I have just visited a brand that sells hobby electronics through its own web shop. They want a GPS camera quadcopter for people who film outdoors and have never built a model. They expect to sell 10,000 a year at about 900 euros, camera included.

The camera is their own and is fixed: 60 x 42 x 21 mm, 12 V, 4 W, and 80 g with the video aerial that screws onto one end. The picture must stay level and steady while the craft banks by up to 35 degrees. The pilot wants to look straight down, and 120 degrees to either side of the nose. In flight, with the camera level, nothing of the craft may show lower than 15 degrees above the horizon.

They will advertise 22 minutes of hovering on one charge. For gusts they ask for full thrust of at least 1.6 times the weight. All-up mass is 2.1 kg at most. People will fly it in dry weather at 0 to 40 °C, from grass and gravel, so the level camera needs 30 mm of ground clearance. A landing at 3 g must do no damage.

Everything goes out by parcel, often by air. With its propellers off, the craft must fit a carton of 340 x 340 x 290 mm inside, padding included. The battery must stay under 100 Wh and pass UN 38.3, or the carriers refuse it.

Their returns desk mostly sees parts fitted wrongly at home, and small breakages. Whatever the customer fits must go on by hand, and must not go on in the wrong place. Propellers and batteries will be sold as spares.

**Design reasoning**

**What the flight time and the parcel rules leave**

I plan for 1.9 kg all up, a weight of 18.6 N. I allow 240 W for hovering. Twenty-two minutes then takes 88 Wh, and the carriers stop at 100 Wh, so the battery has almost no freedom: eight 3 Ah lithium cells, 8 x 3.7 V x 3 Ah = 88.8 Wh.

I put all eight in series, for 29.6 V. Four in series and two in parallel would store the same energy, but four motors at their 7 A limit, 28 A in all, would then need 56 A for the same power. That is too much for a 40 A blade connector.

**Four rotors inside the carton**

The rotors stand 250 mm apart and the propellers are 233 mm across, which leaves 17 mm between discs. Over the motor pods the craft is about 304 mm square, with 18 mm for padding on each side. Folding arms would allow larger propellers, but add four joints to pay for and to break.

Each rotor is to give 8.5 N at 10,000 rpm. The ideal power for that is 77 W, and at 60% propeller efficiency it takes 0.12 N m. A 400 rpm/V motor gives 0.024 N m per ampere, so its 7 A limit yields 0.167 N m, of which I count on 0.16. That leaves a third in hand for a less efficient propeller.

Stators and magnet rings are bought. Bases, bells and shafts are our own, and the shafts need threads of both hands. Drag turns a nut backwards on its stud, so the clockwise rotors get left-hand M6 studs. Each glass-filled nylon propeller is moulded round its own nut, so the wrong propeller will not screw on.

**A hull that is also the frame**

A frame of carbon plates under a separate cover is stiff, but needs cutting, spacers and a second set of parts. At 10,000 a year and this price, two moulded PC-ABS shells, 2 mm thick, do both jobs. They meet in one level seam, locate on four spigots and close with 16 screws from below. The arms become closed boxes, with a speed controller in each.

Moulding asks for draft on the walls, and for 3.5 degrees of lean where the two halves of a mould shut on each other along a side face, as round the latch tab. Louvres on the shoulders and slots under the front arms let heat out.

The satellite receiver and compass sit in a 49 mm disc on a mast 25 mm above the deck, away from the motor currents. The disc clears the rear propellers by 13 mm in plan.

**Legs that leave the picture**

The camera hangs under the nose with its roll and tilt axes 65 mm above the ground. Fixed legs would cross the horizon in sideways shots. Shorter legs would put the camera on the grass. So the legs swing up by 70 degrees.

Landing at 3 g puts 1.9 x 9.81 x 3 / 2 = 28 N on each skid, 63 mm outside the hinge. Less the leg's own weight, that makes about 1.7 N m. A plain geared servo would have to hold that through its gears. A worm with 5 degrees of lead holds it by friction, without current or a brake.

A 12 V micro gear motor turns the worm at 22 : 1. With 0.03 N m from the motor and 28% efficiency, the leg gets 0.18 N m. Lifting the leg's weight needs at most 0.09 N m, even if 60 g sat right at the skid, 150 mm from the hinge.

The landing load passes through these pieces:
- **Teeth:** 1.7 N m / 8.8 mm = 193 N, which would be 73 MPa at the root over the full 10 mm width. But the round worm reaches only 7.7 mm of these straight teeth and touches them near the middle, so the true stress is higher and has to be worked out. If it is too high, the teeth must be hollowed to fit the worm. The sector is sintered steel.
- **Worm shoulder:** 193 N on 17.2 mm² of nylon housing, 11 MPa.
- **Hinge pin:** about 116 N at each end on 3 x 1.9 mm of nylon, 20 MPa.
- **Leg:** a glass-filled nylon truss, about 2 MPa in its upper flanges.

The skids are carbon tubes, 12 mm across, with foam pads.

**Holding the camera still**

Two axes would leave the pilot to turn the whole craft for a side view, with every twitch of yaw in the picture. I use three. Geared servos have play, so each axis is a direct-drive brushless motor. The wires run through the hollow shafts of pan and roll.

Roll and tilt are rated at 0.04 N m. The camera hung 10 mm out of balance needs 0.08 x 9.81 x 0.01 = 0.008 N m.

Pan has less in hand. The 38 g roll motor sits about 62 mm behind its axis and, in a 35-degree bank, takes 0.038 x 9.81 x 0.062 x sin 35° = 0.013 N m. With the arms I estimate 0.017 N m, against a rating of 0.02.

The arms are 3 mm aluminium sheet, blanked and bent. Milled arms would cost more and gain little at these loads. The motor faces are drilled after bending, so that the axes meet at one point; whether they are square depends on the bends. Pins stop roll and tilt before the wires go taut.

Four silicone balls keep rotor vibration out. Two posts with wide washers catch the gimbal if a ball tears.

**A battery that slides in**

The pack forms the tail and slides in from behind until a latch under the belly clicks. Its board and socket float by 0.4 mm to find the plug. The case is flame-retardant PC-ABS, with room beside the cells for 10% swelling. The power button sits in a well, safe from a chance touch.

**Wires**

The power board lies above the battery and feeds each arm through a plug. It makes 12 V for gimbal, camera and legs, and 5 V for the flight controller and radios. The gimbal's lead leaves through a 9 x 4 mm slot in the belly. The satellite lead runs down the mast and plugs in under the top cover.

**Assembly and repair**

The lower shell takes motors with their speed controllers, radios, legs, power board and flight controller, in that order. The upper shell follows with its disc, then the gimbal from below, the camera, the battery and the propellers.

Motor and speed controller are soldered together and are changed as a pair. Changing a leg drive means opening the hull, because its lead plugs in on the power board. A skid comes off with one screw, once the pad and rings at one end are pulled off.

**Check against the brief**

- **Camera:** met. The cradle and strap fit it, and its 4 W take 0.33 A of the 3 A supplied at 12 V.
- **Level at 35 degrees of bank:** range met, 45 degrees. At the stop I estimate only 0.4 mm between camera and pan arm, which bent sheet can use up, so the pins must stop the roll a little sooner. Steadiness is to be tested: pan has little torque in hand, and the gimbal motors' torque must be confirmed on their data sheets.
- **View:** met. 135 degrees down and 150 to each side. Straight down in a 35-degree bank takes up to 125.
- **Clear picture:** met only in a level hover, missed in a bank. Hovering, the end of a lifted skid is the lowest thing in sight, about 19 degrees above the horizon. A bank toward the camera's side lowers it by up to the angle of bank, so a few degrees are enough to break the limit. A wide lens will still show it at the top edge. Lifting the legs further is no cure, because the propeller tips stand only 34 degrees up to the side and a 35-degree bank brings them down to the horizon. I ask the brand up to what bank the 15 degrees must hold.
- **22 minutes:** missed by calculation. 88.8 Wh / 240 W = 22.2 minutes uses the whole charge. Landing with 10% left gives 20. At 60% efficiency the propellers alone take 209 W of the 240 W, so even this is doubtful. The cells must grow to 3.3 Ah, 97.7 Wh in all, which costs about 50 g and makes them, the battery and the hull 11 mm longer, because the room beside them is for swelling. With 10% left, hovering may then take 97.7 x 0.9 x 60 / 22 = 240 W. Less about 10 W for camera and electronics, and a fifth of the rest lost in motors and speed controllers, that leaves the propellers 184 W, where 1.95 kg takes 217 W at 60%. So they must reach 217 x 60% / 184 = 71%, about the best to be had at this size; if a bench trial finds none, the propellers must grow and the arms fold.
- **Thrust:** 34 N / 19.1 N = 1.8 by calculation, with the larger cells; to be tested, above all on a nearly empty battery.
- **Mass:** to be tested. 1.9 kg is planned, 1.95 kg with the larger cells, and weighing must confirm it.
- **0 to 40 °C:** to be tested. I estimate 85 °C on the battery board at a steady 25 A in 45 °C air. The cells beside it usually stand only about 60 °C, so I must still calculate how warm they get. The rear arms have no vents, and need the front arms' slots if their speed controllers run too hot.
- **Ground clearance:** met. Just under 35 mm below the camera strap, for the 30 asked.
- **3 g landing:** to be tested. Apart from the teeth, the stresses above are low with both legs sharing the load. One leg touching down first can take twice as much, and that case is still to be calculated. Whether the greased worm holds under vibration needs a trial.
- **Carton:** met. About 304 x 304 x 255 mm, which leaves 17 mm for padding above and below.
- **Battery:** 88.8 Wh, and 97.7 Wh with the larger cells, met. UN 38.3 is to be tested.
- **Fitting by hand, and spares:** met for propellers and battery. Each nut fits only its own studs, and the pack goes in only one way round.
- **Price:** not costed. The moulded hull, bent gimbal arms and small brushed leg motors serve it.

One weak spot stays open. Play in the hinge lets a leg rock by about 1.5 mm at the skid, so the pin's bores and the gaps beside the leg must become closer.

The model below still has the 3 Ah cells and the present propeller. I will not release it until both are replaced, the roll stop and the hinge are corrected, the open sums and tests have come out well and the brand has answered about the bank.

design.py (build123d, millimetres) builds the pieces and their assembly, and ends with product, the parts list, where each made piece names the folder of its shop programs. Its other words: bodies: what moves as one, the first standing still; joins: how the copies of a body hold; joints: a tree, each at 0 in the pose drawn; stops: copies that meet at the end of a range; couples: gears, screws, belts and cables; cables: drawn only; order: each copy with the way it comes from, and how far; show: about six seconds of the product at work; yearly: how many are made in a year; spec: the ratings, loads, sizes and flows of such a product; drives: what moves each axis; tools: tool points with their payload; balances: it walks, flies, swims or balances. Part 1 of 4:

FILE: design.py
"""GPS camera quadcopter with lifting legs and a three-axis gimbal. The nose points to -y."""
import math
from functools import cache

from build123d import *


# ---- Airframe. Heights of the hull's pieces count from the seam between its shells.
SEAM = 183
ROTOR = 125
WALL = 2
GAP = 0.25
DRAFT = 1
RIM_DRAFT = 3
SHUT_OFF = 3.5  # lean of the faces on which the halves of a mould meet
GATE_RELIEF = 0.7  # a seat is sunk this deep where the vestige of its partner's gate stands
BELLY = -42
CHIN = -52.5
DECK = 36
TAIL_Y = 101
POD_TOP, POD_FLOOR = 16, -14.5
MOTOR_OPENING = 37
NOSE_RADIUS = 65
# y, half width, height, depth, fullness above, fullness below
FUSELAGE = [(-122, 19.5, 20, 57, 0.72, 0.72), (-111, 25.5, 23.5, 57, 0.68, 0.7), (-97, 33, 27.5, 57, 0.6, 0.67),
            (-85, 39, 30.5, 53, 0.54, 0.55), (-73, 43.5, 33, 48, 0.5, 0.53), (-55, 43, 35.5, 46, 0.55, 0.7),
            (-30, 42, 37, 48, 0.66, 0.85), (0, 42, 36, 48, 0.7, 0.85), (30, 42, 34, 48, 0.7, 0.85),
            (55, 42.5, 33.5, 48, 0.68, 0.85), (73, 41.5, 33, 48, 0.68, 0.86), (101, 35, 29, 50, 0.74, 0.9),
            (112, 31.5, 26.5, 48, 0.76, 0.9), (124, 24.5, 22.5, 44, 0.78, 0.9)]
# outer edge x, y, inner edge x, y, height, depth; from the front pod to the waist
ARM = [(119, -107, 107, -119, 9.5, 12), (107.5, -95, 95, -108, 10, 12.5), (93, -80.5, 78.5, -97, 13.5, 13.5),
       (78, -65.5, 62, -85.5, 17.5, 17), (65, -52.5, 46, -75, 21, 25), (55.5, -42, 29, -62, 23.5, 35),
       (50.5, -30, 19, -42, 25, 39.5), (49.5, -15, 17, -19, 25.5, 40), (49.5, 0, 17, 0, 25.5, 40)]
ARM_CROWN = {1: (0.42, 0.52), -1: (0.45, 0.66)}  # place of the crown from the outer edge, fullness
# height, radius, how far the two outer creases stand out, length of the tail toward the arm
POD = {1: [(0, 23.5, 4.8, 39), (6, 23, 4.1, 36.5), (11.5, 21.9, 2.6, 32), (POD_TOP, 20, 0.5, 27)],
       -1: [(0, 23.5, 4.8, 39), (-5, 23.1, 4.7, 37), (-10, 22.5, 4.6, 34), (POD_FLOOR, 21.6, 4.4, 31)]}
NOSE = {1: [(-116, 0), (-114.5, 8), (-110, 16), (-102, 23), (-84, 33.5)],
        -1: [(-116, 0), (-114.5, -15), (-110.5, -30), (-105, -42), (-91, -58)]}
KEEL = [(-135, CHIN), (-93, CHIN), (-84, BELLY), (TAIL_Y - 1, BELLY), (135, BELLY + 6)]
DECK_PLAN = [(10, 12), (29, 31), (21, 88), (12.5, 80)]
DECK_SLOPE = 25
POD_BLEND, ROOT_BLEND = 4, 6
WALL_ROUND, CASE_ROUND, RIB_ROUND = 1, 0.7, 0.8  # inside corners of the shells, of the cases, and of towers, legs and leg housings

# ---- Covers and panels: right halves of their outlines
COVER_PLAN = [(6.5, -65), (8.5, -71.5), (16, -71.5), (28, -64), (28, 8), (21, 15.5), (11, 6)]
COVER_WALL, COVER_LEDGE = 1.8, 2.5
COVER_SPINE = [(14, -60), (11, 4)]
COVER_GROOVE = (18.5, -42, -10)
COVER_SCREW, COVER_SEAT = (23.8, -15), 25
NAIL_NOTCH = (4.5, -69.6, -67.6)
CAP_PLAN = [(24, -122), (24, -110), (16.5, -89), (11, -88.5), (10, -75)]
CAP_SCREW, CAP_SEAT = (5.5, -82), 22.5
GRILLE = [(0, -100), (3, -100), (6, -99.8), (9, -100.4), (11.3, -103), (13, -106)]
GRILLE_RECESS = [(15, -108.5), (11.5, -108.5), (8.5, -103.5), (0, -103), (0, -96.5), (10.5, -97)]
THUMB_RIBS = [-84, -81.5, -79]
PANEL_FRONT = [(24, 1), (24, -10), (23.3, -24), (21.6, -35), (18.8, -44), (14.5, -50.2)]
PANEL_SCREW, PANEL_SEAT = (20.6, -14), -98
BLANK_FRONT = [(0, -24), (9, -26), (14, -32.5), (15.3, -40), (11, -45.5), (0, -47.3)]
BLANK_THICK = 1
WINDOW_PLAN = [(24.5, 41), (19, 81), (16.5, 81.5), (12.5, 77)]
WINDOW_THICK, STATUS_LAMP = 1.3, (12, 64)
WINDOW_OPENING = (15, 45, 72)  # half width, front and rear of the opening under it
TONGUE_PLAN = [(9.5, 87), (17, 99.5), (17, 104)]
LOUVRE_X, LOUVRE_FIRST, LOUVRE_PITCH, LOUVRES = 40, -18, 4.2, 9
LOUVRE_BORDER, SCRIBE, SCRIBE_DEPTH = (33.5, 21), 0.8, 0.4
NECK_MARK = (95.5, 95.5)

# ---- Inside the hull
PILOT, CLEAR, WELL, BOSS, TOWER = 1.75, 2.4, 4.8, 4.4, 7.6  # for 2.2 mm thread-forming screws
RIB = 1.2
POD_SCREW = (-26, 6.5)
ROOT_SCREW, SPIGOT = (46, 56), 1.5  # the shells locate each other at the arms' roots
HULL_SCREWS = [(27, -84), (32.3, 82)]
ARM_MIDDLE, ARM_ANGLE = (70, 75.5), 39.5
ESC_PLAN = [(-24, 10.5), (28, 7)]
ESC_LEVEL, ESC_SCREWS, BOARD = -3, (-20.5, 24.5), 1.6
LENS_AT, LENS_SEAT, LENS_D = 6, -12, 7
VENTS, VENT_WIDTH, VENT_TOP = (3, 6.2, 9.4), 1.4, -7.5
MOTOR_HOLES = [(9.5, 0), (0, 12.5), (-9.5, 0), (0, -12.5)]  # M3 motor seat, 19 x 25
MOTOR_FLOOR, INSULATOR, MOTOR_WASHER = 2.5, 1, (3.2, 7, 0.5)
PHASE_WAY, PHASE_HOLE = (-7.5, 7.5), 4.5  # the phase wires leave through a sleeve in the motor's base, clear of the turning can
POWER_PLAN = [(35.5, -66), (35.5, 39), (27, 39), (27, 54), (18, 54), (18, 70)]
POWER_LEVEL, POWER_SCREW = 12, (31.6, 34)
PLUG_PINS, PLUG_LEVEL, PLUG_SCREW, PLUG_DEPTH = 6, 3.5, 12, 10
PLUG_GAP = 1.2  # the battery's tail meets the shells before its socket meets the plug
RECEIVER_Y, RECEIVER_SIZE, LINK_AT, LINK_SIZE = -62, (34, 20, 8), (-31, -51), (16, 26, 5)
BAY_RIBS, BAY_LEVEL, NOSE_RIB, NOSE_LEVEL = (-58, -45), -16, 12, -30  # ribs that carry the data link and the two aerials
AERIAL, AERIAL_LEAD, BAY_AERIAL, NOSE_AERIAL = (31, 5, 0.8), 1.2, (39, -48), (0, -88)
LEAD_SLOT, LEAD_Y = (9, 4), -42  # passes a six-way JST SH plug
CONTROLLER_Y, CONTROLLER_SIZE, CONTROLLER_SPLIT = -4, (38, 46, 13), 5
CONTROLLER_SCREWS = [(-13.3, -17.3), (13.3, 17.3)]
CASE_WALL, THIN_BOARD, FOAM, LID_SEAT = 1.4, 1, 2, 2

# ---- Mast and satellite disc
MAST_Y, MAST_STEM, MAST_FOOT, MAST_HEIGHT = 27, (9.5, 15), (19, 24, 5), 25
MAST_SCREW, MAST_BORE = 5, 4.2
DECK_GATE, DECK_GATE_D, MAST_GATE, MAST_GATE_D = (4.8, -5), 3.6, 9, 2.5  # from the mast's middle, both under its foot
DISC_Y, DISC_D, DISC_RIM, DISC_TOP = 35, 49, 6, 5
GPS_D, GPS_LEVEL, GPS_SCREW, PATCH, PATCH_Y = 39, 4.5, (14.5, -2), 18, 5.5
DISC_SEAT, SMALL_PILOT, SMALL_CLEAR = 2.8, 1.35, 2  # for the 1.7 mm screws that close the disc

BATTERY_HALF, BATTERY_Y, BATTERY_Z, BATTERY_NOSE = 26.5, (-35, 99.5), (-39, 9.5), (2, 4)
RAIL_X, RIB_X, RAIL_END, RAMP, FLARE, GUIDE_TOP = 15, 20, 98, (11, 3), (15, 3), -22
TAIL_END, TAIL_BAND, TAIL_STEP = 118, (16.5, -28, 21), [(5, 114), (9.5, 119)]
TAIL_SCREW, TAIL_SEAT, BUTTON_Z, BUTTON_WELL, CHARGE_LAMP_Z = (14, -12), 103, 11.5, 15, -5
GRIP_Y, GRIP_Z, GRIP_FLOOR = (103.8, 112), (-24, -4), (33.2, 28)  # a finger recess with a square rear lip in each side
SWITCH, SWITCH_CAP, SWITCH_TRAVEL, SWITCH_PINS = (8.5, 8.2), (7.5, 14), 2.5, 2.5  # latching push switch 8.5 x 8.5
CELL, CELLS, CELL_Y, CELL_TAPE = (45, 110, 5.15), 8, 36, 0.1  # they stand on edge
CELL_PAD, CELL_PAD_Z = (32, 96, 5), -19  # foam in a gap of 4 on each side lets the stack swell by 10%
BARRIER = (43, 44, 1)  # between the cells' tabs and the board
PACK_BOARD_Y, PACK_BOARD_HALF, GROOVE_TOP, FLOAT = -25.4, 23.4, -24, 0.4  # board and socket float in the tray, to find the plug
PACK_LEAD, PACK_LEAD_D = (17, -30), 4.5  # 12 AWG
TAP_WAY, TAP_SOCKET = (0, -22), (0, -32.5)  # the cell taps pass the barrier and turn down into a side-entry JST SH socket
SIDE_LEAD, SIDE_SOCKET = (22.6, 2), 14  # the lead to the tail runs over a pad
LATCH_Y, LATCH_HALF, LATCH_ROOT, LATCH_BARB, LATCH_PLAY = 95, 7, 72, 1.2, 0.35
LATCH_TAB = [(96.5, BELLY + 0.5), (107, -47.8), (108, -46.1), (100.4, BELLY)]
LATCH_STOP, STOP_SCREW, STOP_GAP = (34, 9, 2), (12, 90), 2  # a strap under the tongue ends the tab's travel at 3.3
FOAM_STRIP = (52, 5, 3)  # it lies in a gap of 2 behind the camera

# ---- Motors and propellers. Heights count from the underside of the motor's base
MOTOR_D, BASE_D, BASE_FLANGE, TUBE_D, TUBE_TOP = 35, 33, 4.5, 12, 27.5
STATOR_D, STATOR_Z, SLOTS, POLES = 28, (11, 21), 12, 14
CAN_Z, CAN_WALL, MAGNET = (8, 25), 1.2, (5, 2)
BELL_RIM, BELL_CONE, BELL_TOP, BELL_HUB, BELL_SEAT, BELL_UNDER = 26, 32, 33.5, 13, 7, 29
SPOKES, SPOKE, WINDOW_R = 6, 3, (8, 14.6)
SHAFT_D, STUD_D, STUD_TOP, SHAFT_END, CLIP_Z, GRUB_Z = 4, 6, 42, -2, -0.65, 31
BEARING, BEARING_SEAT = (4, 9, 4), 8.99  # 684
BEARING_Z = (0, TUBE_TOP - BEARING[2])
PROP_D, HUB_D, HUB_HEIGHT, NUT_SHANK, DOME = 233, 16, 11.5, 9, (14.5, 8)
# radius, half chord, height of the leading and of the trailing edge, thickness
BLADE = [(6, 4.6, 9.4, 4.5, 3.2), (14, 9.5, 10, 1.8, 2.8), (22, 13, 10.4, 0.7, 2.5), (31, 15, 10.7, 0.6, 2.3),
         (45, 13.8, 11, 2.3, 2.1), (67, 10.7, 11.2, 5.8, 1.8), (90, 7.9, 11.3, 8.2, 1.5), (108, 5.8, 11.3, 9.4, 1.3),
         (113.5, 5, 11.25, 9.7, 1.2), (PROP_D / 2, 3.4, 11, 10, 1.1)]
BLADE_EDGE = 0.6
FRONT_BLADES, REAR_BLADES = 54, 30.5

# ---- Legs, in the frame of the product
HINGE, LEG_LIFT, LEG_HALF, HINGE_PIN, HINGE_BORE = (48, 146), 70, 12, (3, 30), 3.1
SKID, SKID_LENGTH, SKID_D, FOOT_D, FOOT_HALF = (111, 10), 200, 12, 16.6, 14
LEG_OUTSIDE = [(54.5, 148.5), (71, 124.5), (91.5, 77.5), (118, 20), (119, 12)]
LEG_INSIDE = [(39.5, 135.5), (60.5, 113), (83.5, 72.5), (107, 25), (104, 14)]
LEG_ROOT = [(41, 145.5), (44, 151), (50, 152)]
LEG_FLANGE, LEG_RIB, LEG_WEB, CLAMP_Z, CLAMP_SEAT = 2.3, 1.7, 2, 21.5, 103.8
# each cell of the truss: its heights on the outer flange, and on the inner one
LEG_CELLS = [((137.5, 124.5), (129, 118)), ((124.5,), (118, 113, 105)), ((124.5, 100), (105,)), ((100,), (105, 86)),
             ((100, 76), (86,)), ((76,), (86, 72.5))]
LEG_WINDOWS = [((75, 55), (71.5, 53)), ((54, 31), (52, 30)), ((30, 20, 17.2), (29, 25, 17.2))]
LEG_SPINE, SPINE_HALF, KNUCKLES = [(60.5, 138.8), (62.6, 138.6), (72, 124.6), (70, 124.2)], 2, [(55.3, 141.8, 2.6), (51.8, 137.4, 3.4)]
PAD_D, PAD_LENGTH, PAD_RIBS, RING_D, RING_THICK = 20, 41, 4, 17.6, 1
MODULE, TEETH, SECTOR, SECTOR_HALF, BACKLASH = 0.8, 22, (-5, 1), 5, 0.1
SECTOR_TAIL = [(-4, -2.6), (-1.5, -11.5), (5, -8.5), (3.6, 1.6), (0, 4)]  # from the hinge
WORM_X, WORM_Z, WORM_LENGTH, WORM_THREAD, WORM_JOURNAL = 34.6, 138.9, 13.9, (3.1, 11.1), 5
WORM_R = HINGE[0] - WORM_X - MODULE * TEETH / 2
GEAR_MOTOR, GEAR_MOTOR_Z = (10, 12, 24), 154  # N20
HOUSING_HALF, HOUSING_TOP, HOUSING_EAR = 16, 159, (33, 20.5)  # its top bears on the shell
HOUSING_SCREWS, HOUSING_PEGS, PEG = [(42.3, 176), (42.3, 162), (30.2, 135.2)], [(42.3, 169), (35.2, 134.6)], (2, 2.5)

# ---- Gimbal and camera
PAN_Y, AXIS_Z, TILT_POSE = -55, 65, 15
DAMPER_AT, DAMPER_D, DAMPER_NECK, DAMPER_LIP = (22, 18), 15, 8, 10.5
TOP_PLATE_Z, TOP_PLATE, BASE_PLATE_Z, BASE_PLATE = 137.5, 1.5, 124, 2.5
TOP_PLATE_SCREW, PAN_MAGNET = (23, 4.3), (12, 6, 2)
# two posts hang through wide holes of the base plate, outside the antenna's sweep, and catch it if a damper tears out
POST_AT, POST_LENGTH, POST_HOLE, POST_WASHER = (13, 45), 16, 7, (10, 1)
GIMBAL_BOARD, GIMBAL_BOARD_SCREWS, SPACER = (27, 54), [(-9.5, -23), (9.5, 23)], 3
PAN_MOTOR, PAN_EARS, AXIS_MOTOR, MOTOR_BOSS = (23, 14), 13.5, (26, 18.5), 4
HUB, HUB_NECK, HUB_LENGTH, HUB_SCREW, HUB_THREAD, STATOR_SCREW = 12.5, 8, 10, 4.5, 4.2, 8.8
WIRE_BORE = 5  # the JST SUR plugs of the leads pass its liner end first
# pins stop the roll arm at 46 degrees each way, and the cradle 3 degrees past each end of its tilt
STOP_PIN, STOP_PIN_HOLE, ROLL_STOP, TILT_STOP, TILT_RANGE = (2, 12), 1.98, (12, -1.2), 10, (-135, 90)
PAN_ARM_Z, ARM_SHEET, PAN_ARM_WIDTH, ROLL_ARM_WIDTH, ROLL_FACE, TILT_FACE = 108.5, 3, 9, 13, 52, 34.5
CRADLE_SHEET, CRADLE_BACK, STRAP_SHEET, STRAP_X, STRAP_WIDTH, STRAP_SCREW = 2.5, 12, 1.2, -13, 7, 26.5
CAMERA_X, CAMERA_Y, CAMERA_HALF = (-41, 19), (-11, 10), 21  # action camera, 60 x 42 x 21
LENS_PLACE, ANTENNA_PLACE = (3.5, 5), (-2, -3)
SENSOR_BOARD, SENSOR_X, SENSOR_SCREW, CAMERA_PAD_Z = (24, 14), 0, 8.5, 13
K_FACTOR = 0.38


# ---- Shapes that many pieces share
def tan(degrees):
    return math.tan(math.radians(degrees))


def polar(radius, degrees):
    return radius * math.cos(math.radians(degrees)), radius * math.sin(math.radians(degrees))


def both_sides(half):
    """The right half of an outline, and its mirror image."""
    return [*half, *[(-x, y) for x, y in reversed(half) if x]]


def four(x, y):
    return [(x, -y), (-x, -y), (x, y), (-x, y)]


def shifted(line, by, closed=True):
    """A polygon or polyline with each side moved to its right."""
    out, count = [], len(line)
    for k, point in enumerate(line):
        sides = [(line[j % count], line[(j + 1) % count]) for j in (k - 1, k) if closed or 0 <= j < count - 1]
        normals = [Vector(b[1] - a[1], a[0] - b[0]).normalized() for a, b in sides]
        moved = Vector(point) + (normals[0] + normals[-1]) * (by / (1 + normals[0].dot(normals[-1])))
        out.append((moved.X, moved.Y))
    return out


def grown(outline, by):
    area = sum(a[0] * b[1] - a[1] * b[0] for a, b in zip(outline, [*outline[1:], outline[0]]))
    return shifted(outline, by if area > 0 else -by)


def on_line(a, b, axis, value):
    """The point of the line through a and b where that coordinate has that value."""
    share = (value - a[axis]) / (b[axis] - a[axis])
    return tuple(u + (v - u) * share for u, v in zip(a, b))


def rectangle(x0, x1, y0, y1):
    return [(x0, y0), (x1, y0), (x1, y1), (x0, y1)]


def centred(width, length):
    return rectangle(-width / 2, width / 2, -length / 2, length / 2)


def prism(outline, start, end, draft=0.0, plane=Plane.XY):
    """An outline at start that narrows by the draft on its way to end."""
    ends = ((outline, start), (grown(outline, -abs(end - start) * tan(draft)), end))
    wires = [Wire.make_polygon([plane.from_local_coords((u, v, w)) for u, v in points]) for points, w in ends]
    if not draft:
        return Solid.extrude(Face(wires[0]), plane.z_dir * (end - start))
    low, high = ([plane.from_local_coords((u, v, w)) for u, v in points] for points, w in ends)
    flanks = [Face(Wire.make_polygon([low[k - 1], low[k], high[k], high[k - 1]])) for k in range(len(low))]
    return Solid(Shell([*map(Face, wires), *flanks])).fix()


def post(at, d, start, end, draft=0.0, plane=Plane.XY):
    """A boss, pin or hole, d across at start, that narrows by the draft on its way to end."""
    base = Plane(plane.from_local_coords((*at, start)), x_dir=plane.x_dir, z_dir=plane.z_dir * math.copysign(1, end - start))
    length = abs(end - start)
    if not draft:
        return Solid.make_cylinder(d / 2, length, base)
    return Solid.make_cone(d / 2, d / 2 - length * tan(draft), length, base)


def pocket(outline, floor, mouth, draft, radius, plane=Plane.XY, rounded=("floor", "corners")):
    """An outline at floor that widens by the draft on its way to mouth, rounded along its floor and up its corners."""
    solid = prism(outline, floor, mouth, -draft, plane)
    levels = [{"floor": floor, "corners": (floor + mouth) / 2}[name] for name in rounded]
    return solid.fillet(radius, [edge for edge in solid.edges() if any(abs(plane.to_local_coords(edge @ 0.5).Z - z) < 0.01 for z in levels)])


FRONT = Plane((0, 0, 0), x_dir=(1, 0, 0), z_dir=(0, -1, 0))  # x, z; depth toward the nose
SIDE = Plane.YZ  # y, z; depth along x


def evened(rows, count):
    """Rows at even steps, on curves through the given ones that never overshoot."""
    steps = [math.dist(a, b) for a, b in zip(rows, rows[1:])]
    rates = [[(v - u) / h for u, v in zip(a, b)] for a, b, h in zip(rows, rows[1:], steps)]
    inner = [[2 * p * q / (p + q) if p * q > 0 else 0 for p, q in zip(a, b)] for a, b in zip(rates, rates[1:])]
    slopes, out = [rates[0], *inner, rates[-1]], []
    for i in range(count):
        s, k = i * sum(steps) / (count - 1), 0
        while k < len(steps) - 1 and s > steps[k]:
            s, k = s - steps[k], k + 1
        t, h = s / steps[k], steps[k]
        out.append([(1 + 2 * t) * (1 - t) ** 2 * a + t * (1 - t) ** 2 * h * p + t * t * (3 - 2 * t) * b + t * t * (t - 1) * h * q
                    for a, b, p, q in zip(rows[k], rows[k + 1], slopes[k], slopes[k + 1])])
    return out


def arch(a, b, crown, height, full):
    """A section that stands on the seam from a to b, and leans in from it by the rim's draft."""
    top, rise = a + (b - a) * crown + Vector(0, 0, height), Vector(0, 0, height * full)
    lean = (b - a).normalized() * (abs(height) * full * tan(RIM_DRAFT))
    return Wire([Edge.make_bezier(a, a + rise + lean, top + (a - b) * (crown * full), top),
                 Edge.make_bezier(top, top + (b - a) * ((1 - crown) * full), b + rise - lean, b),
                 Edge.make_line(b, a)])


def arched_loft(rows, side, depth, count):
    """A half body through rows (ax, ay, bx, by, height, crown, fullness), that far under its skin."""
    rows, wires = evened(rows, count), []
    for k, (ax, ay, bx, by, height, crown, full) in enumerate(rows):
        before, after = rows[max(k - 1, 0)], rows[min(k + 1, count - 1)]
        a, b = Vector(ax, ay), Vector(bx, by)
        across = (b - a).normalized()
        ways = [Vector(after[i] - before[i], after[i + 1] - before[i + 1]) for i in (0, 2)]
        insets = [depth / way.normalized().cross(across).length for way in ways]
        lower = depth * math.hypot(1, 2 * (after[4] - before[4]) / (ways[0] + ways[1]).length)
        wires.append(arch(a + across * insets[0], b - across * insets[1], crown, side * (height - lower), full))
    return Solid.make_loft(wires)


# ---- The skin of the hull. side: 1 above the seam, -1 below; depth: how far under the skin
POD_PLACES = [Location((x, y, 0), (0, 0, math.degrees(math.atan2(y, x)))) for x, y in four(ROTOR, ROTOR)]


@cache
def fuselage(side, depth=0):
    rows = [(w, y, -w, y, up if side > 0 else down, 0.5, above if side > 0 else below) for y, w, up, down, above, below in FUSELAGE]
    return arched_loft(rows, side, depth, 20)


@cache
def ahead_of_nose(side, depth=0):
    profile, wires = shifted(NOSE[side], side * depth, closed=False), []
    profile = [(profile[0][0] - 2 * tan(RIM_DRAFT), -2 * side), *profile[1:]]
    for x in (-50, 0, 50):
        points = [Vector(x, y + x * x / (2 * NOSE_RADIUS), z) for y, z in profile]
        corners = [points[-1], Vector(x, points[-1].Y, 70 * side), Vector(x, -140, 70 * side), Vector(x, -140, -15 * side),
                   Vector(x, points[0].Y, -15 * side), points[0]]
        wires.append(Wire([Edge.make_spline(points), *map(Edge.make_line, corners, corners[1:])]))
    return Solid.make_loft(wires)


def under_keel(depth=0):
    """The crease behind the chin is rounded where it is an inside corner: at its foot within the shell, at its head without."""
    line = shifted(KEEL, -depth, closed=False)
    below = prism([*line, (line[-1][0], -70), (line[0][0], -70)], -60, 60, plane=SIDE)
    return below.fillet(WALL_ROUND, below.edges().sort_by_distance((0, *line[1 if depth else 2]))[:1])


@cache
def arms(side, depth=0):
    """The left pair of arms, which run into each other along the waist."""
    crown, full = ARM_CROWN[side]
    front = [(ax, ay, bx, by, up if side > 0 else down, crown, full) for ax, ay, bx, by, up, down in ARM]
    rear = [(ax, -ay, bx, -by, *rest) for ax, ay, bx, by, *rest in reversed(front[:-1])]
    return arched_loft(front + rear, side, depth, 25)


@cache
def pod(side, depth=0):
    """A motor pod; x points outward along the diagonal."""
    wires = []
    for z, r, crease, tail in POD[side]:
        z, r, tail = z * (1 - depth / abs(POD[side][-1][0])), r - depth * 1.05, tail - depth * 1.4
        half = [polar(r + crease, 28), polar(r + 0.3 * crease, 60), polar(r, 90), polar(r + 0.3, 122),
                polar(r + 0.3 * (tail - r), 152), polar(r + 0.8 * (tail - r), 170)]
        points = [Vector(u, v, z) for u, v in [*half, (-tail, 0), *[(u, -v) for u, v in reversed(half)]]]
        wires.append(Wire([Edge.make_spline(points, parameters=list(range(len(points)))),
                           Edge.make_three_point_arc(points[-1], (r + 0.8 * crease, 0, z), points[0])]))
    body = Solid.make_loft(wires)
    return body.fillet(WALL_ROUND, body.faces().sort_by(Axis.Z)[0].edges()) if depth and side < 0 else body


def deck(depth=0):
    plan = grown(both_sides(DECK_PLAN), -depth * 0.6)
    return prism(plan, DECK - depth * 1.3, 19 + depth, -DECK_SLOPE)


@cache
def trunk(side, depth=0):
    with BuildPart() as body:
        add(fuselage(side, depth))
        add(ahead_of_nose(side, depth), mode=Mode.SUBTRACT)
        if side < 0:
            add(under_keel(depth), mode=Mode.SUBTRACT)
    return body.part


def blend(body, other, radius):
    """Two bodies as one, with a fillet along the line where they meet."""
    joined, skins = body + other, (body.shells()[0], other.shells()[0])
    seam = [e for e in joined.edges() if abs((e @ 0.5).Z) > 0.01 and all(s.distance_to(e @ 0.5) < 0.001 for s in skins)]
    return joined.fillet(radius, seam) if radius else joined


@cache
def hull(side, depth=0):
    left = arms(side, depth)
    for place in POD_PLACES[::2]:
        left = blend(left, place * pod(side, depth), 0 if depth else POD_BLEND)
    body = trunk(side, depth)
    for pair in (left, left.mirror(Plane.YZ)):
        body = blend(body, pair, 0 if depth else ROOT_BLEND)
    return body + deck(depth) if side > 0 else body


ARM_PLACES = [Location((x, y, 0), (0, 0, math.degrees(math.atan2(math.copysign(tan(ARM_ANGLE), y), math.copysign(1, x)))))
              for x, y in four(*ARM_MIDDLE)]


def spot(place, u, v=0):
    point = (place * Pos(u, v)).position
    return point.X, point.Y


def pair(x, y):
    return [(x, y), (-x, y)]


SHELL_SCREWS = [*[spot(place, POD_SCREW[0], way * POD_SCREW[1]) for place in POD_PLACES for way in (1, -1)],
                *[at for screw in HULL_SCREWS for at in pair(*screw)], *four(*ROOT_SCREW)]
MOTOR_SCREWS = [spot(place, *hole) for place in POD_PLACES for hole in MOTOR_HOLES]
ESC_BOSSES = [spot(place, u) for place in ARM_PLACES for u in ESC_SCREWS]
GIMBAL_BOSSES = [(x, PAN_Y + y) for x, y in four(*TOP_PLATE_SCREW)]
BELLY_BOSSES = [*[(at, 5) for at in GIMBAL_BOSSES], *[(at, 8) for at in four(*HOUSING_EAR)]]
MAST_SCREWS = [(0, MAST_Y + way * MAST_SCREW) for way in (1, -1)]
FLOOR = BELLY + WALL
SOCKET_FLANGE = 1.2
PLUG_Y = BATTERY_Y[0] - SOCKET_FLANGE - PLUG_GAP - PLUG_DEPTH / 2


def past_seam(side):
    """All that lies on the other side of the seam."""
    return prism(rectangle(-170, 170, -170, 170), 0, -side * 30)


def behind_shells(side):
    return prism(rectangle(-50, 50, TAIL_Y, 140), -side * 0.5, side * 60, -0.6)


def left_and_right(solids):
    return [*solids, *[s.mirror(Plane.YZ) for s in solids]]


@cache
def lower_shell_outside():
    """The lower half of the hull as a solid, with its pads, screw wells and openings."""
    with BuildPart() as shell:
        add(hull(-1))
        add([post(at, 7, BELLY + 6, TOP_PLATE_Z + TOP_PLATE - SEAM, 3) for at in GIMBAL_BOSSES])
        add([post(at, 6.6, BELLY + 5, BELLY - 0.2, 3) for at in four(*HOUSING_EAR)])
        add([post(at, 6.2, BELLY + 1, BELLY - STOP_GAP, 3) for at in pair(*STOP_SCREW)])
        add([post(at, 7.2, -0.5, POWER_LEVEL + 0.5) for at in four(*POWER_SCREW)])
        add([post(at, TOWER + 0.6, -0.5, SPIGOT + 0.5) for at in four(*ROOT_SCREW)])
        add(behind_shells(-1), mode=Mode.SUBTRACT)
        add(prism([*LATCH_TAB, (LATCH_TAB[-1][0], BELLY + 0.5)], 1 - LATCH_HALF, LATCH_HALF - 1, plane=SIDE))  # a finger pulls it down to free the battery
        # screw wells
        add([post(at, WELL, -WALL, -60, -0.5) for at in SHELL_SCREWS], mode=Mode.SUBTRACT)
        add([post(at, CLEAR, 1, -3) for at in SHELL_SCREWS], mode=Mode.SUBTRACT)
        add([post(at, MOTOR_WASHER[1] + 0.6, -MOTOR_FLOOR, -20, -DRAFT) for at in MOTOR_SCREWS], mode=Mode.SUBTRACT)
        add([post(at, 3.2, 1, -3) for at in MOTOR_SCREWS], mode=Mode.SUBTRACT)
        add([post(at, 3.8, POWER_LEVEL - 7.5, -60, -0.5) for at in four(*POWER_SCREW)], mode=Mode.SUBTRACT)
        add([post(at, PILOT, -50, BELLY + depth) for at, depth in BELLY_BOSSES], mode=Mode.SUBTRACT)
        add([post(at, PILOT, -50, FLOOR + 1) for at in pair(*STOP_SCREW)], mode=Mode.SUBTRACT)
        # openings for the legs, lamps, vents and the gimbal's lead
        add(left_and_right([prism(rectangle(27.3, 60, -HOUSING_HALF - GAP, HOUSING_HALF + GAP), HOUSING_TOP - SEAM, -50, -0.6)]), mode=Mode.SUBTRACT)
        add([post(spot(place, LENS_AT), LENS_D + 0.2, LENS_SEAT + 1, -25, -DRAFT) for place in ARM_PLACES], mode=Mode.SUBTRACT)
        vents = [prism(rectangle(u - VENT_WIDTH / 2, u + VENT_WIDTH / 2, -16, -8), VENT_TOP, -20, -0.6) for u in VENTS]
        add(left_and_right([ARM_PLACES[0] * vent for vent in vents]), mode=Mode.SUBTRACT)
        add(Pos(0, LEAD_Y) * prism(centred(*LEAD_SLOT), FLOOR + 1, BELLY - 1, -DRAFT), mode=Mode.SUBTRACT)
        add(left_and_right([prism(rectangle(LATCH_HALF, LATCH_HALF + 1.2, LATCH_ROOT, TAIL_Y + 1), FLOOR + 1, BELLY - 1)]), mode=Mode.SUBTRACT)
    return shell.part


def battery_guides():
    """Rail and side guides on the left of the battery's bay."""
    x, nose, low = BATTERY_HALF + 0.1, BATTERY_Y[0], BATTERY_Z[0]
    ramp = [(RAIL_END - RAMP[0], low), (RAIL_END + 1, FLOOR - 0.2), (RAIL_END + 1, low + 1), (RAIL_END - RAMP[0], low + 1)]
    rail = prism(rectangle(RAIL_X, RAIL_X + RIB, nose, RAIL_END), low, BELLY, -DRAFT) - prism(ramp, 0, 30, plane=SIDE)
    leg, mouth = HOUSING_HALF + 1, RAIL_END - 2
    faces = [[(x, nose + 5), (x, -leg - 5), (x + 1.2, -leg)], [(x, leg), (x, mouth - FLARE[0]), (x + FLARE[1], mouth)]]
    plans = [[*face, *[(u + RIB, v) for u, v in reversed(face)]] for face in faces]
    plans += [rectangle(x + 0.6, 55, y, y + RIB) for y in (-26, 44, 66)]
    plans += [rectangle(x + 0.6, u, v - 2.5, v + 2.5) for u, v in (POWER_SCREW, HULL_SCREWS[1])]
    return [rail, *[prism(plan, GUIDE_TOP, -45, -0.6) for plan in plans]]


def aerial_ribs():
    """Ribs on the left, in the bay beside the receiver and in the nose.."""
    bay = [prism(rectangle(27, ROOT_SCREW[0], y - RIB / 2, y + RIB / 2), BAY_LEVEL, -45, -0.6) for y in BAY_RIBS]
    return [*bay, Pos(NOSE_RIB, NOSE_AERIAL[1]) * prism(centred(RIB, AERIAL[1] + 1), NOSE_LEVEL, -56, -0.6)]


def round_towers(room, towers):
    """A room less these towers, with a fillet where each stands on the wall."""
    rest = room - towers
    return rest.fillet(RIB_ROUND, [edge for edge in new_edges(room, *towers, combined=rest) if (edge @ 0.5).Z < -1])


@cache
def lower_shell_room():
    """The room inside the lower shell, round its bosses and ribs. The inside is."""
    unbraced = [*pair(*HULL_SCREWS[0]), *four(*ROOT_SCREW)]  # tall towers that no rib holds
    with BuildPart() as room:
        add(round_towers(hull(-1, WALL), [post(at, TOWER, 0, -60, -0.5) for at in unbraced]))
        add(prism(both_sides(PANEL_FRONT), 94, 125, plane=FRONT))
        add([post(at, TOWER, 0, -60, -0.5) for at in SHELL_SCREWS if at not in unbraced], mode=Mode.SUBTRACT)
        add([post(at, MOTOR_WASHER[1] + 3.4, 0, -20, -DRAFT) for at in MOTOR_SCREWS], mode=Mode.SUBTRACT)
        add(past_seam(-1))
        add([post(at, TOWER - 0.6, SPIGOT, -1, -DRAFT) for at in four(*ROOT_SCREW)], mode=Mode.SUBTRACT)
        add([post(at, BOSS - 0.05, 0, SPIGOT + 1, -8) for at in four(*ROOT_SCREW)])
        add([post(at, 6.4, POWER_LEVEL, -60, -0.5) for at in four(*POWER_SCREW)], mode=Mode.SUBTRACT)
        add([post(at, BOSS - 0.2, ESC_LEVEL, -40, -0.5) for at in ESC_BOSSES], mode=Mode.SUBTRACT)
        add([post(spot(place, LENS_AT), 10, LENS_SEAT, -25, -DRAFT) for place in ARM_PLACES], mode=Mode.SUBTRACT)
        add([post(at, BOSS, BELLY + depth + 1.5, BELLY - 5, -DRAFT) for at, depth in BELLY_BOSSES], mode=Mode.SUBTRACT)
        # guides and latch of the battery; lugs of the nose panel; ribs for the aerials and across each arm
        x, z = PANEL_SCREW
        lug = prism(rectangle(17.5, 40, PANEL_SEAT, PANEL_SEAT + 1.6), z + 3.5, -55, -0.6)
        add(left_and_right([*battery_guides(), *aerial_ribs()]), mode=Mode.SUBTRACT)
        add(left_and_right([lug - prism(rectangle(x - 1.2, x + 1.2, -105, -90), z - 1.3, 0, -DRAFT)]), mode=Mode.SUBTRACT)
        fillet(room.edges(Select.NEW).sort_by(SortBy.LENGTH)[-4:], WALL_ROUND)
        barb = [(LATCH_Y, BELLY + 1), (LATCH_Y, BATTERY_Z[0] + LATCH_BARB), (LATCH_Y + 0.8, BATTERY_Z[0] + LATCH_BARB), (LATCH_Y + 5.2, BELLY + 1.8)]
        add(prism(barb, -4, 4, plane=SIDE), mode=Mode.SUBTRACT)
        tip, root = LATCH_TAB[2:]
        over_tab = prism([root, tip, (tip[0] + 2, tip[1]), (tip[0] + 2, BELLY + 8), (root[0], BELLY + 8)], -2 * LATCH_HALF, 2 * LATCH_HALF, plane=SIDE)
        add(over_tab & prism(rectangle(0.8 - LATCH_HALF, LATCH_HALF - 0.8, LATCH_Y, tip[0] + 0.3), tip[1] - 1, BELLY + 9, -SHUT_OFF))
        add([place * prism(rectangle(-8, -8 + RIB, -18, 18), -12, -30, -0.6) for place in ARM_PLACES], mode=Mode.SUBTRACT)
        add([post(at, PILOT, ESC_LEVEL + 1, ESC_LEVEL - 6.5) for at in ESC_BOSSES])
        add([post(at, PILOT, POWER_LEVEL + 1, POWER_LEVEL - 6.1) for at in four(*POWER_SCREW)])
    return room.part


def make_lower_shell():
    with BuildPart() as shell:
        add(lower_shell_outside())
        add(lower_shell_room(), mode=Mode.SUBTRACT)
    return shell.part


def hull_under(depth):
    """The upper half of the hull, lowered by so much."""
    return Pos(0, 0, -depth) * hull(1)


@cache
def upper_shell_outside():
    """The upper half of the hull as a solid, with the seats of its covers and its openings."""
    cover, window = both_sides(COVER_PLAN), both_sides(WINDOW_PLAN)
    with BuildPart() as shell:
        add(hull(1))
        add(behind_shells(1), mode=Mode.SUBTRACT)
        add([post(at, MOTOR_OPENING, 8, 20, -DRAFT) for at in four(ROTOR, ROTOR)], mode=Mode.SUBTRACT)
        # seat and opening of the top cover
        add(prism(grown(cover, GAP), 15, 45, -0.5) - fuselage(1, COVER_WALL + 0.05), mode=Mode.SUBTRACT)
        lugs = left_and_right([prism(rectangle(COVER_SCREW[0] - 3, 40, COVER_SCREW[1] - 3, COVER_SCREW[1] + 3), COVER_SEAT, 10)])
        add(prism(grown(cover, -COVER_LEDGE), 15, 45, -0.5) - lugs, mode=Mode.SUBTRACT)
        add([post(at, TOWER + 0.8, COVER_SEAT, 45, -0.5) for at in pair(*COVER_SCREW)], mode=Mode.SUBTRACT)
        add([post(at, PILOT, COVER_SEAT + 1, COVER_SEAT - 7) for at in pair(*COVER_SCREW)], mode=Mode.SUBTRACT)
        # notch of the nose cap, with the bridge that carries it
        bridge = prism(rectangle(-15, 15, CAP_SCREW[1] - 4, -70), CAP_SEAT, 10, -DRAFT)
        add(prism(both_sides(CAP_PLAN), -1, 45, -0.5) - bridge, mode=Mode.SUBTRACT)
        add([post(at, CLEAR, CAP_SEAT + 1, CAP_SEAT - 3) for at in pair(*CAP_SCREW)], mode=Mode.SUBTRACT)
        # status window, mast and the battery's tongue
        add(prism(grown(window, GAP), DECK - WINDOW_THICK, 45), mode=Mode.SUBTRACT)
        add(prism(rectangle(-WINDOW_OPENING[0], *WINDOW_OPENING), 30, 45), mode=Mode.SUBTRACT)
        add([Pos(0, MAST_Y) * prism(centred(*LEAD_SLOT), 30, 45), *[post(at, CLEAR, 30, 45) for at in MAST_SCREWS]], mode=Mode.SUBTRACT)
        add([post((0, MAST_Y + y), MAST_GATE_D + 1, DECK - GATE_RELIEF, DECK + 1, -10) for y in (MAST_GATE, -MAST_GATE)], mode=Mode.SUBTRACT)
        add(prism(grown(both_sides(TONGUE_PLAN), GAP), 18, 45, -0.5), mode=Mode.SUBTRACT)
        # tab with a nail notch in front of the cover
        half, ahead, behind = NAIL_NOTCH
        tab, edge = COVER_PLAN[1]
        add(prism(rectangle(-half, half, ahead, behind), 28, 45) - fuselage(1, 0.8), mode=Mode.SUBTRACT)
        add(prism(rectangle(-tab, tab, edge - SCRIBE + 0.1, edge + 0.1), 28, 45) - fuselage(1, SCRIBE_DEPTH), mode=Mode.SUBTRACT)
        # louvres in their border on the shoulders, and a ring on each neck
        x, y = LOUVRE_BORDER
        line = [(x + 7, -y - 1.5), (x, -y), (x, y - 2), (x + 7, y - 0.5)]
        border = prism([*shifted(line, SCRIBE / 2, closed=False), *shifted(line, -SCRIBE / 2, closed=False)[::-1]], 20, 32)
        add(left_and_right([border - hull_under(SCRIBE_DEPTH)]), mode=Mode.SUBTRACT)
        louvre = prism([(-2.6, -1.9), (2.6, 0.6), (2.6, 1.9), (-2.6, -0.6)], 14, 30, -0.5)
        add(left_and_right([Pos(LOUVRE_X, LOUVRE_FIRST + k * LOUVRE_PITCH) * louvre for k in range(LOUVRES)]), mode=Mode.SUBTRACT)
        rings = [post(at, 8.4, 5, 15) - post(at, 6.8, 5, 15) - arms(1, 0.4) for at in four(*NECK_MARK)[::2]]
        add(left_and_right(rings), mode=Mode.SUBTRACT)
    return shell.part


@cache
def upper_shell_room():
    """The room inside the upper shell, round its bosses, ledges and ribs. The inside is."""
    x, y = COVER_SCREW
    with BuildPart() as room:
        add(hull(1, WALL))
        add(prism(grown(both_sides(COVER_PLAN), 1.6), 15, 45, -0.5) - fuselage(1, 3.2), mode=Mode.SUBTRACT)
        add([post(at, BOSS - 0.2, 0, 40, -0.5) for at in SHELL_SCREWS], mode=Mode.SUBTRACT)
        # bosses of the top cover with their ribs, which end short of the louvres; bridge of the nose cap, whose open end leans
        add([post(at, BOSS, COVER_SEAT - 5.5, 40, -SHUT_OFF) for at in pair(x, y)], mode=Mode.SUBTRACT)
        add(left_and_right([prism(rectangle(x, LOUVRE_X - 4, y - 0.5, y + 0.5), COVER_SEAT - 5, 40, -SHUT_OFF)]), mode=Mode.SUBTRACT)
        bridge = prism(rectangle(-12.4, 12.4, CAP_SCREW[1] - 8, -73.4), CAP_SEAT - WALL, 40, -0.5)
        add(bridge & prism(rectangle(-15, 15, CAP_SCREW[1] - 3.5, -70), CAP_SEAT - WALL - 1, 41, -SHUT_OFF), mode=Mode.SUBTRACT)
        # two ribs hold the battery down; they ramp up toward the mouth
        low, start = BATTERY_Z[1] + 0.3, RAIL_END - RAMP[0]
        ramp = [(start, low), (RAIL_END + 1, low + RAMP[1]), (RAIL_END + 1, low - 1), (start, low - 1)]
        add(left_and_right([prism(rectangle(RIB_X, RIB_X + RIB, 58, RAIL_END), low, 40, -0.5) - prism(ramp, 0, 30, plane=SIDE)]), mode=Mode.SUBTRACT)
        add([post(at, PILOT, -1, 6) for at in SHELL_SCREWS])
        add(past_seam(1))
    return room.part


def make_upper_shell():
    with BuildPart() as shell:
        add(upper_shell_outside())
        add(upper_shell_room(), mode=Mode.SUBTRACT)
    return shell.part


@cache
def top_cover_outside():
    x, y0, y1 = COVER_GROOVE
    with BuildPart() as cover:
        add(fuselage(1) & prism(both_sides(COVER_PLAN), 15, 45, 0.5))
        add(fuselage(1, -0.8) & prism(both_sides(COVER_SPINE), 29, 45, 20))
        add(left_and_right([prism(rectangle(x - 0.5, x + 0.5, y0, y1), 20, 45) - fuselage(1, 0.5)]), mode=Mode.SUBTRACT)
        add([post(at, WELL, COVER_SEAT + 1.6, 45, -DRAFT) for at in pair(*COVER_SCREW)], mode=Mode.SUBTRACT)
        add([post(at, CLEAR, COVER_SEAT - 1, 30) for at in pair(*COVER_SCREW)], mode=Mode.SUBTRACT)
    return cover.part


@cache
def top_cover_room():
    return fuselage(1, COVER_WALL) - [post(at, TOWER - 0.2, COVER_SEAT, 40, -0.5) for at in pair(*COVER_SCREW)]


def make_top_cover():
    with BuildPart() as cover:
        add(top_cover_outside())
        add(top_cover_room(), mode=Mode.SUBTRACT)
    return cover.part


@cache
def nose_cap_outside():
    with BuildPart() as cap:
        add(trunk(1) & prism(grown(both_sides(CAP_PLAN), -0.1), 0.2, 45, 0.5))
        # air grille in a shallow recess
        border = [*GRILLE_RECESS[:3], *[(-x, y) for x, y in GRILLE_RECESS[2::-1]], (-GRILLE_RECESS[5][0], GRILLE_RECESS[5][1]), GRILLE_RECESS[5]]
        add(prism(border, 5, 45, -0.5) - trunk(1, 0.7), mode=Mode.SUBTRACT)
        slots = [prism(rectangle(x - 0.6, x + 0.6, y - 1.7, y + 1.7), 8, 30, -0.5) for x, y in both_sides(GRILLE)]
        add(slots, mode=Mode.SUBTRACT)
        # thumb grooves on the tab
        grooves = [prism(rectangle(-5.5, 5.5, y - 0.5, y + 0.5), 26, 45) for y in THUMB_RIBS]
        grooves += left_and_right([prism(rectangle(6.6, 7.6, -87, -76.5), 26, 45)])
        add([groove - fuselage(1, 0.4) for groove in grooves], mode=Mode.SUBTRACT)
    return cap.part


@cache
def nose_cap_room():
    with BuildPart() as room:
        add(trunk(1, WALL))
        add([post(at, BOSS, CAP_SEAT, 40, -DRAFT) for at in pair(*CAP_SCREW)], mode=Mode.SUBTRACT)
        add([post(at, PILOT, CAP_SEAT - 1, CAP_SEAT + 5.6) for at in pair(*CAP_SCREW)])
    return room.part


def make_nose_cap():
    with BuildPart() as cap:
        add(nose_cap_outside())
        add(nose_cap_room(), mode=Mode.SUBTRACT)
    return cap.part


def blank_outline(by):
    """A bar with the outline of the nose blank, grown by so much."""
    points = grown(both_sides(BLANK_FRONT), by)
    return Solid.extrude(Face(Wire([Edge.make_spline([Vector(x, -90, z) for x, z in points], periodic=True)])), Vector(0, -40, 0))


@cache
def nose_panel_outside():
    outline = grown(both_sides([(PANEL_FRONT[0][0], 0.1), *PANEL_FRONT[1:]]), -GAP)
    with BuildPart() as panel:
        add(prism(outline, 90, 125, plane=FRONT))
        add(ahead_of_nose(-1), mode=Mode.SUBTRACT)
        add([blank_outline(0) & ahead_of_nose(-1, BLANK_THICK + 0.04), blank_outline(-2.5)], mode=Mode.SUBTRACT)
    return panel.part


@cache
def nose_panel_room():
    with BuildPart() as room:
        add(prism(rectangle(-45, 45, -68, 14), 70, 135, plane=FRONT))
        add(ahead_of_nose(-1, WALL + 0.1), mode=Mode.SUBTRACT)
        add([post(at, BOSS, -PANEL_SEAT, 115, -0.5, FRONT) for at in pair(*PANEL_SCREW)], mode=Mode.SUBTRACT)
        add([post(at, PILOT, -PANEL_SEAT - 1, 7 - PANEL_SEAT, plane=FRONT) for at in pair(*PANEL_SCREW)])
    return room.part


def make_nose_panel():
    with BuildPart() as panel:
        add(nose_panel_outside())
        add(nose_panel_room(), mode=Mode.SUBTRACT)
    return panel.part


def make_nose_blank():
    with BuildPart() as blank:
        add(blank_outline(-0.5))
        add(ahead_of_nose(-1, BLANK_THICK), mode=Mode.INTERSECT)
        add(ahead_of_nose(-1), mode=Mode.SUBTRACT)
    return blank.part


def make_status_window():
    with BuildPart() as window:
        with BuildSketch():
            Polygon(*both_sides(WINDOW_PLAN), align=None)
        extrude(amount=WINDOW_THICK)
        with BuildSketch(Plane.XY.offset(WINDOW_THICK)):
            with Locations(*pair(*STATUS_LAMP)):
                Circle(3.4)
                Circle(2.5, mode=Mode.SUBTRACT)
        extrude(amount=-0.3, mode=Mode.SUBTRACT)
    return window.part

def make_light_lens():
    """Its flange lies on the seat inside the arm, at z = 0."""
    r = LENS_D / 2
    with BuildPart() as lens:
        with BuildSketch(Plane.XZ) as section:
            Polygon((0, -3.4), (r - 0.2, -3.4), (r, 0), (r + 1.2, 0), (r + 1.2, 1.1), (r - 1.2, 1.1), (r - 1.4, -2.2), (0, -2.2), align=None)
            fillet(section.vertices().group_by(Axis.Y)[0].sort_by(Axis.X)[-1], 1.4)
        revolve(axis=Axis.Z)
    return lens.part


def make_mast():
    with BuildPart() as mast:
        with BuildSketch() as sole:
            RectangleRounded(*MAST_FOOT[:2], 2)
        with BuildSketch(Plane.XY.offset(MAST_FOOT[2])):
            RectangleRounded(MAST_STEM[0] + 0.4, MAST_STEM[1] + 0.4, 2)
        loft()
        extrude(mast.faces().sort_by(Axis.Z)[-1], amount=MAST_HEIGHT - MAST_FOOT[2], taper=0.7)
        add(post((0, 0), MAST_BORE + 0.5, 0, MAST_HEIGHT, 0.6), mode=Mode.SUBTRACT)
        for y in (MAST_SCREW, -MAST_SCREW):
            add([post((0, y), PILOT + 0.05, *ends, 0.6) for ends in ((0, 8), (MAST_HEIGHT, MAST_HEIGHT - 6))], mode=Mode.SUBTRACT)
        add(left_and_right([prism([(3.6, 0), (6.6, 0), (3.8, 3)], -7, 7, plane=FRONT)]), mode=Mode.SUBTRACT)
        with PolarLocations(0, 2):
            add(post(DECK_GATE, DECK_GATE_D + 1, GATE_RELIEF, -1, -10), mode=Mode.SUBTRACT)
    return mast.part


def dish(depth, flat, wall, floor, way):
    """Half the section of a disc half: rim at z = 0, flat crown at way * depth."""
    r = DISC_D / 2
    with BuildSketch(Plane.XZ) as section:
        with BuildLine():
            for radius, crown in ((r, depth), (r - wall, depth - floor)):
                Bezier((radius, 0), (radius - 0.3, way * crown * 0.5), (flat + (radius - flat) * 0.5, way * crown), (flat, way * crown))
                Line((flat, way * crown), (0, way * crown))
            Line((0, way * depth), (0, way * (depth - floor)))
            Line((r, 0), (r - wall, 0))
        make_face()
    return section.sketch


def make_disc_base():
    """Rim at z = 0."""
    mast = MAST_Y - DISC_Y
    with BuildPart() as base:
        revolve(dish(DISC_RIM, 15.5, 1.6, WALL, -1), Axis.Z)
        add([post(at, 6.2, GPS_LEVEL - DISC_RIM, 1 - DISC_RIM, -DRAFT) for at in pair(*GPS_SCREW)])
        add([post(at, 3.6, DISC_SEAT - DISC_RIM, -1 - DISC_RIM, -DRAFT) for at in pair(*GPS_SCREW)], mode=Mode.SUBTRACT)
        add([post(at, SMALL_CLEAR, 0, -DISC_RIM) for at in pair(*GPS_SCREW)], mode=Mode.SUBTRACT)
        with Locations((0, mast, 0)):
            Hole(MAST_BORE / 2)
            with Locations((0, MAST_SCREW), (0, -MAST_SCREW)):
                Hole(CLEAR / 2)
    return base.part


def make_disc_cap():
    with BuildPart() as cap:
        revolve(dish(DISC_TOP, 10, 1.6, 1.6, 1), Axis.Z)
        # three tabs centre it in the base
        with BuildSketch(Plane.XY.offset(1.9)):
            with PolarLocations(DISC_D / 2 - 2.7, 3, 90):
                Rectangle(1.3, 3)
        extrude(amount=-2.7)
        # two bosses hold the board down; their screws come from below
        on_board = GPS_LEVEL + THIN_BOARD - DISC_RIM
        add([post(at, 3.7, on_board, DISC_TOP - 1.1, -DRAFT) for at in pair(*GPS_SCREW)])
        add([post(at, SMALL_PILOT, on_board, DISC_SEAT - DISC_RIM + 7) for at in pair(*GPS_SCREW)], mode=Mode.SUBTRACT)
    return cap.part


# ---- Battery
WELL_FLOOR = TAIL_SEAT + BOARD + SWITCH_CAP[1] - SWITCH_TRAVEL - 0.5


def grip_recess():
    """The left finger recess, from its floor outward."""
    floor = list(zip(GRIP_FLOOR, GRIP_Y))
    within = [on_line(*floor, 1, 98), on_line(*floor, 1, 116), (0, 116), (0, 98)]
    return prism(rectangle(*GRIP_Y, *GRIP_Z), GRIP_FLOOR[1] - 1, 60, -DRAFT, SIDE) - prism(within, -40, 10)


@cache
def tail_outside():
    half, low, high = TAIL_BAND
    with BuildPart() as tail:
        add([trunk(1), trunk(-1)])
        add(prism(rectangle(-60, 60, TAIL_Y + GAP, TAIL_END), -60, 60) + prism(both_sides(TONGUE_PLAN), 18, 45), mode=Mode.INTERSECT)
        # the tongue's edges run on as seams, and a step lies over the button
        x = TONGUE_PLAN[-1][0]
        seams = left_and_right([prism(rectangle(x + 0.1, x + 0.1 + SCRIBE, TAIL_Y, TAIL_END + 1), 12, 45)])
        add([mark - fuselage(1, SCRIBE_DEPTH) for mark in (*seams, prism(both_sides(TAIL_STEP), 12, 45))], mode=Mode.SUBTRACT)
        add(prism(rectangle(-half, half, low, high), 1 - TAIL_END, -2 - TAIL_END, 15, FRONT))
        add(left_and_right([grip_recess()]), mode=Mode.SUBTRACT)
        # the power button stands in a well, safe from a chance touch, over the charge lamp
        add(post((0, BUTTON_Z), BUTTON_WELL, -2.5 - TAIL_END, -WELL_FLOOR, 12, FRONT), mode=Mode.SUBTRACT)
        add(post((0, BUTTON_Z), SWITCH_CAP[0] + 0.6, -TAIL_END, 3 - WELL_FLOOR, plane=FRONT), mode=Mode.SUBTRACT)
        add(post((0, CHARGE_LAMP_Z), LENS_D + 0.2, 1 - TAIL_END, -3 - TAIL_END, -DRAFT, FRONT), mode=Mode.SUBTRACT)
    return tail.part


def tail_hollow(side):
    """The hollow on one side of the seam, rounded along the end wall."""
    hollow = (trunk(side, WALL) & prism(rectangle(-60, 60, 75, TAIL_END - WALL), -60, 60)).solid()
    return hollow.fillet(WALL_ROUND, [edge for edge in hollow.faces().sort_by(Axis.Y)[-1].edges() if abs((edge @ 0.5).Z) > 0.1])


@cache
def tail_room():
    half, low, high = TAIL_BAND
    seat, (outer, inner) = TAIL_SEAT + BOARD, GRIP_FLOOR
    backing = [(outer - 0.6, GRIP_Y[0] - 1.5), (inner - 1.8, GRIP_Y[1] - 0.4), (inner - 2, TAIL_END), (45, TAIL_END), (45, GRIP_Y[0] - 1.5)]
    with BuildPart() as room:
        add(tail_hollow(1).fuse(tail_hollow(-1), tol=0.01))
        across = prism(rectangle(20, 50, GRIP_Z[0] - 1.8, GRIP_Z[1] + 1.8), -100, -TAIL_END - 1, -DRAFT, FRONT)
        add(left_and_right([prism(backing, -40, 10) & across]), mode=Mode.SUBTRACT)
        add(pocket(rectangle(2.7 - half, half - 2.7, low + 2.7, high - 2.7), -TAIL_END, 3 - TAIL_END, 5, WALL_ROUND, FRONT))
        add(post((0, BUTTON_Z), BUTTON_WELL + 3.4, -1 - TAIL_END, 1.5 - WELL_FLOOR, 12, FRONT), mode=Mode.SUBTRACT)
        add([post(at, BOSS, -seat, -TAIL_END - 1, -0.5, FRONT) for at in pair(*TAIL_SCREW)], mode=Mode.SUBTRACT)
        add([post(at, PILOT, 1 - seat, -8 - seat, plane=FRONT) for at in pair(*TAIL_SCREW)])
    return room.part


def make_battery_tail():
    with BuildPart() as tail:
        add(tail_outside())
        add(tail_room(), mode=Mode.SUBTRACT)
    return tail.part


def tail_mouth(depth, y):
    """The outline of the tail at the board's seat, that far under its skin, moved to y."""
    body = trunk(1, depth) + trunk(-1, depth)
    cut = (body & prism(rectangle(-60, 60, TAIL_SEAT, 140), -60, 60)).faces().sort_by(Axis.Y)[0]
    return Pos(0, y - TAIL_SEAT) * cut.outer_wire()


def make_tail_plate():
    """It shuts the tail's mouth, and carries the tail board on three bosses.."""
    face, back = BATTERY_Y[1], BATTERY_Y[1] + CASE_WALL
    x, z = SIDE_LEAD
    with BuildPart() as plate:
        add(Solid.make_loft([tail_mouth(WALL + 0.1, face), tail_mouth(WALL + 0.2, TAIL_SEAT)], ruled=True))
        add(Solid.make_loft([tail_mouth(WALL + 1.4, back), tail_mouth(WALL + 1.3, TAIL_SEAT + 0.1)], ruled=True), mode=Mode.SUBTRACT)
        add([post(at, d, -TAIL_SEAT, 0.2 - back, -DRAFT, FRONT) for at, d in (*[(at, 5) for at in pair(*TAIL_SCREW)], ((0, BUTTON_Z), 2.4))])
        add([post(at, CLEAR, -face, -TAIL_SEAT, plane=FRONT) for at in pair(*TAIL_SCREW)], mode=Mode.SUBTRACT)
        add(Pos(x, 0, z) * prism(centred(*LEAD_SLOT[::-1]), 0.1 - face, -0.1 - back, -DRAFT, FRONT), mode=Mode.SUBTRACT)
    return plate.part


LID_Z, TRAY_FLOOR = BATTERY_Z[1] - CASE_WALL, BATTERY_Z[0] + CASE_WALL
BATTERY_PLAN = both_sides([(BATTERY_HALF - BATTERY_NOSE[0], BATTERY_Y[0]), (BATTERY_HALF, BATTERY_Y[0] + BATTERY_NOSE[1]), (BATTERY_HALF, BATTERY_Y[1])])
CATCH_Y = LATCH_Y - LATCH_PLAY


def tray_body(depth):
    """The tray as a solid, that far under its skin. Its rounded lower edges lead it into the bay."""
    floor = BATTERY_Z[0] + depth
    return pocket(grown(BATTERY_PLAN, -depth - (LID_Z - floor) * tan(0.5)), floor, LID_Z, 0.5, CASE_ROUND + CASE_WALL - depth)


def battery_tray_room():
    """The tray's hollow with the grooves of the board, and the notches for the socket, the lead and the tail's screws."""
    front, rear = BATTERY_Y
    x, z = TAIL_SCREW
    groove = PACK_BOARD_Y - BOARD - FLOAT, PACK_BOARD_Y + FLOAT
    ribs = [prism(rectangle(PACK_BOARD_HALF - 1.6, 30, *y), GROOVE_TOP, BATTERY_Z[0], -0.5) for y in ((groove[0] - RIB, groove[0]), (groove[1], groove[1] + RIB))]
    with BuildPart() as room:
        add(tray_body(CASE_WALL))
        add(left_and_right(ribs), mode=Mode.SUBTRACT)
        add(prism(rectangle(-5.7, 5.7, CATCH_Y - 1.2, rear), BATTERY_Z[0], BATTERY_Z[0] + LATCH_BARB + 1.5, DRAFT), mode=Mode.SUBTRACT)  # roof over the catch
        add(left_and_right([prism(rectangle(x - 1.2, x + 1.2, rear - 4, rear + 1), z - 1.3, LID_Z + 1, -SHUT_OFF)]))
        add(prism(rectangle(SIDE_LEAD[0] - 1.5, SIDE_LEAD[0] + 1.2, rear - 4, rear + 1), SIDE_LEAD[1] - 3, LID_Z + 1, -SHUT_OFF))
        add(prism(rectangle(-11 - FLOAT, 11 + FLOAT, front - 1, front + 4), PLUG_LEVEL - 4 - FLOAT, LID_Z + 1, -SHUT_OFF))
    return room.part


def battery_tray_outside():
    with BuildPart() as tray:
        add(tray_body(0))
        add(prism(rectangle(-4.5, 4.5, CATCH_Y, BATTERY_Y[1] + 1), BATTERY_Z[0] - 1, BATTERY_Z[0] + LATCH_BARB + 0.3), mode=Mode.SUBTRACT)
    return tray.part


def make_battery_tray():
    with BuildPart() as tray:
        add(battery_tray_outside())
        add(battery_tray_room(), mode=Mode.SUBTRACT)
    return tray.part
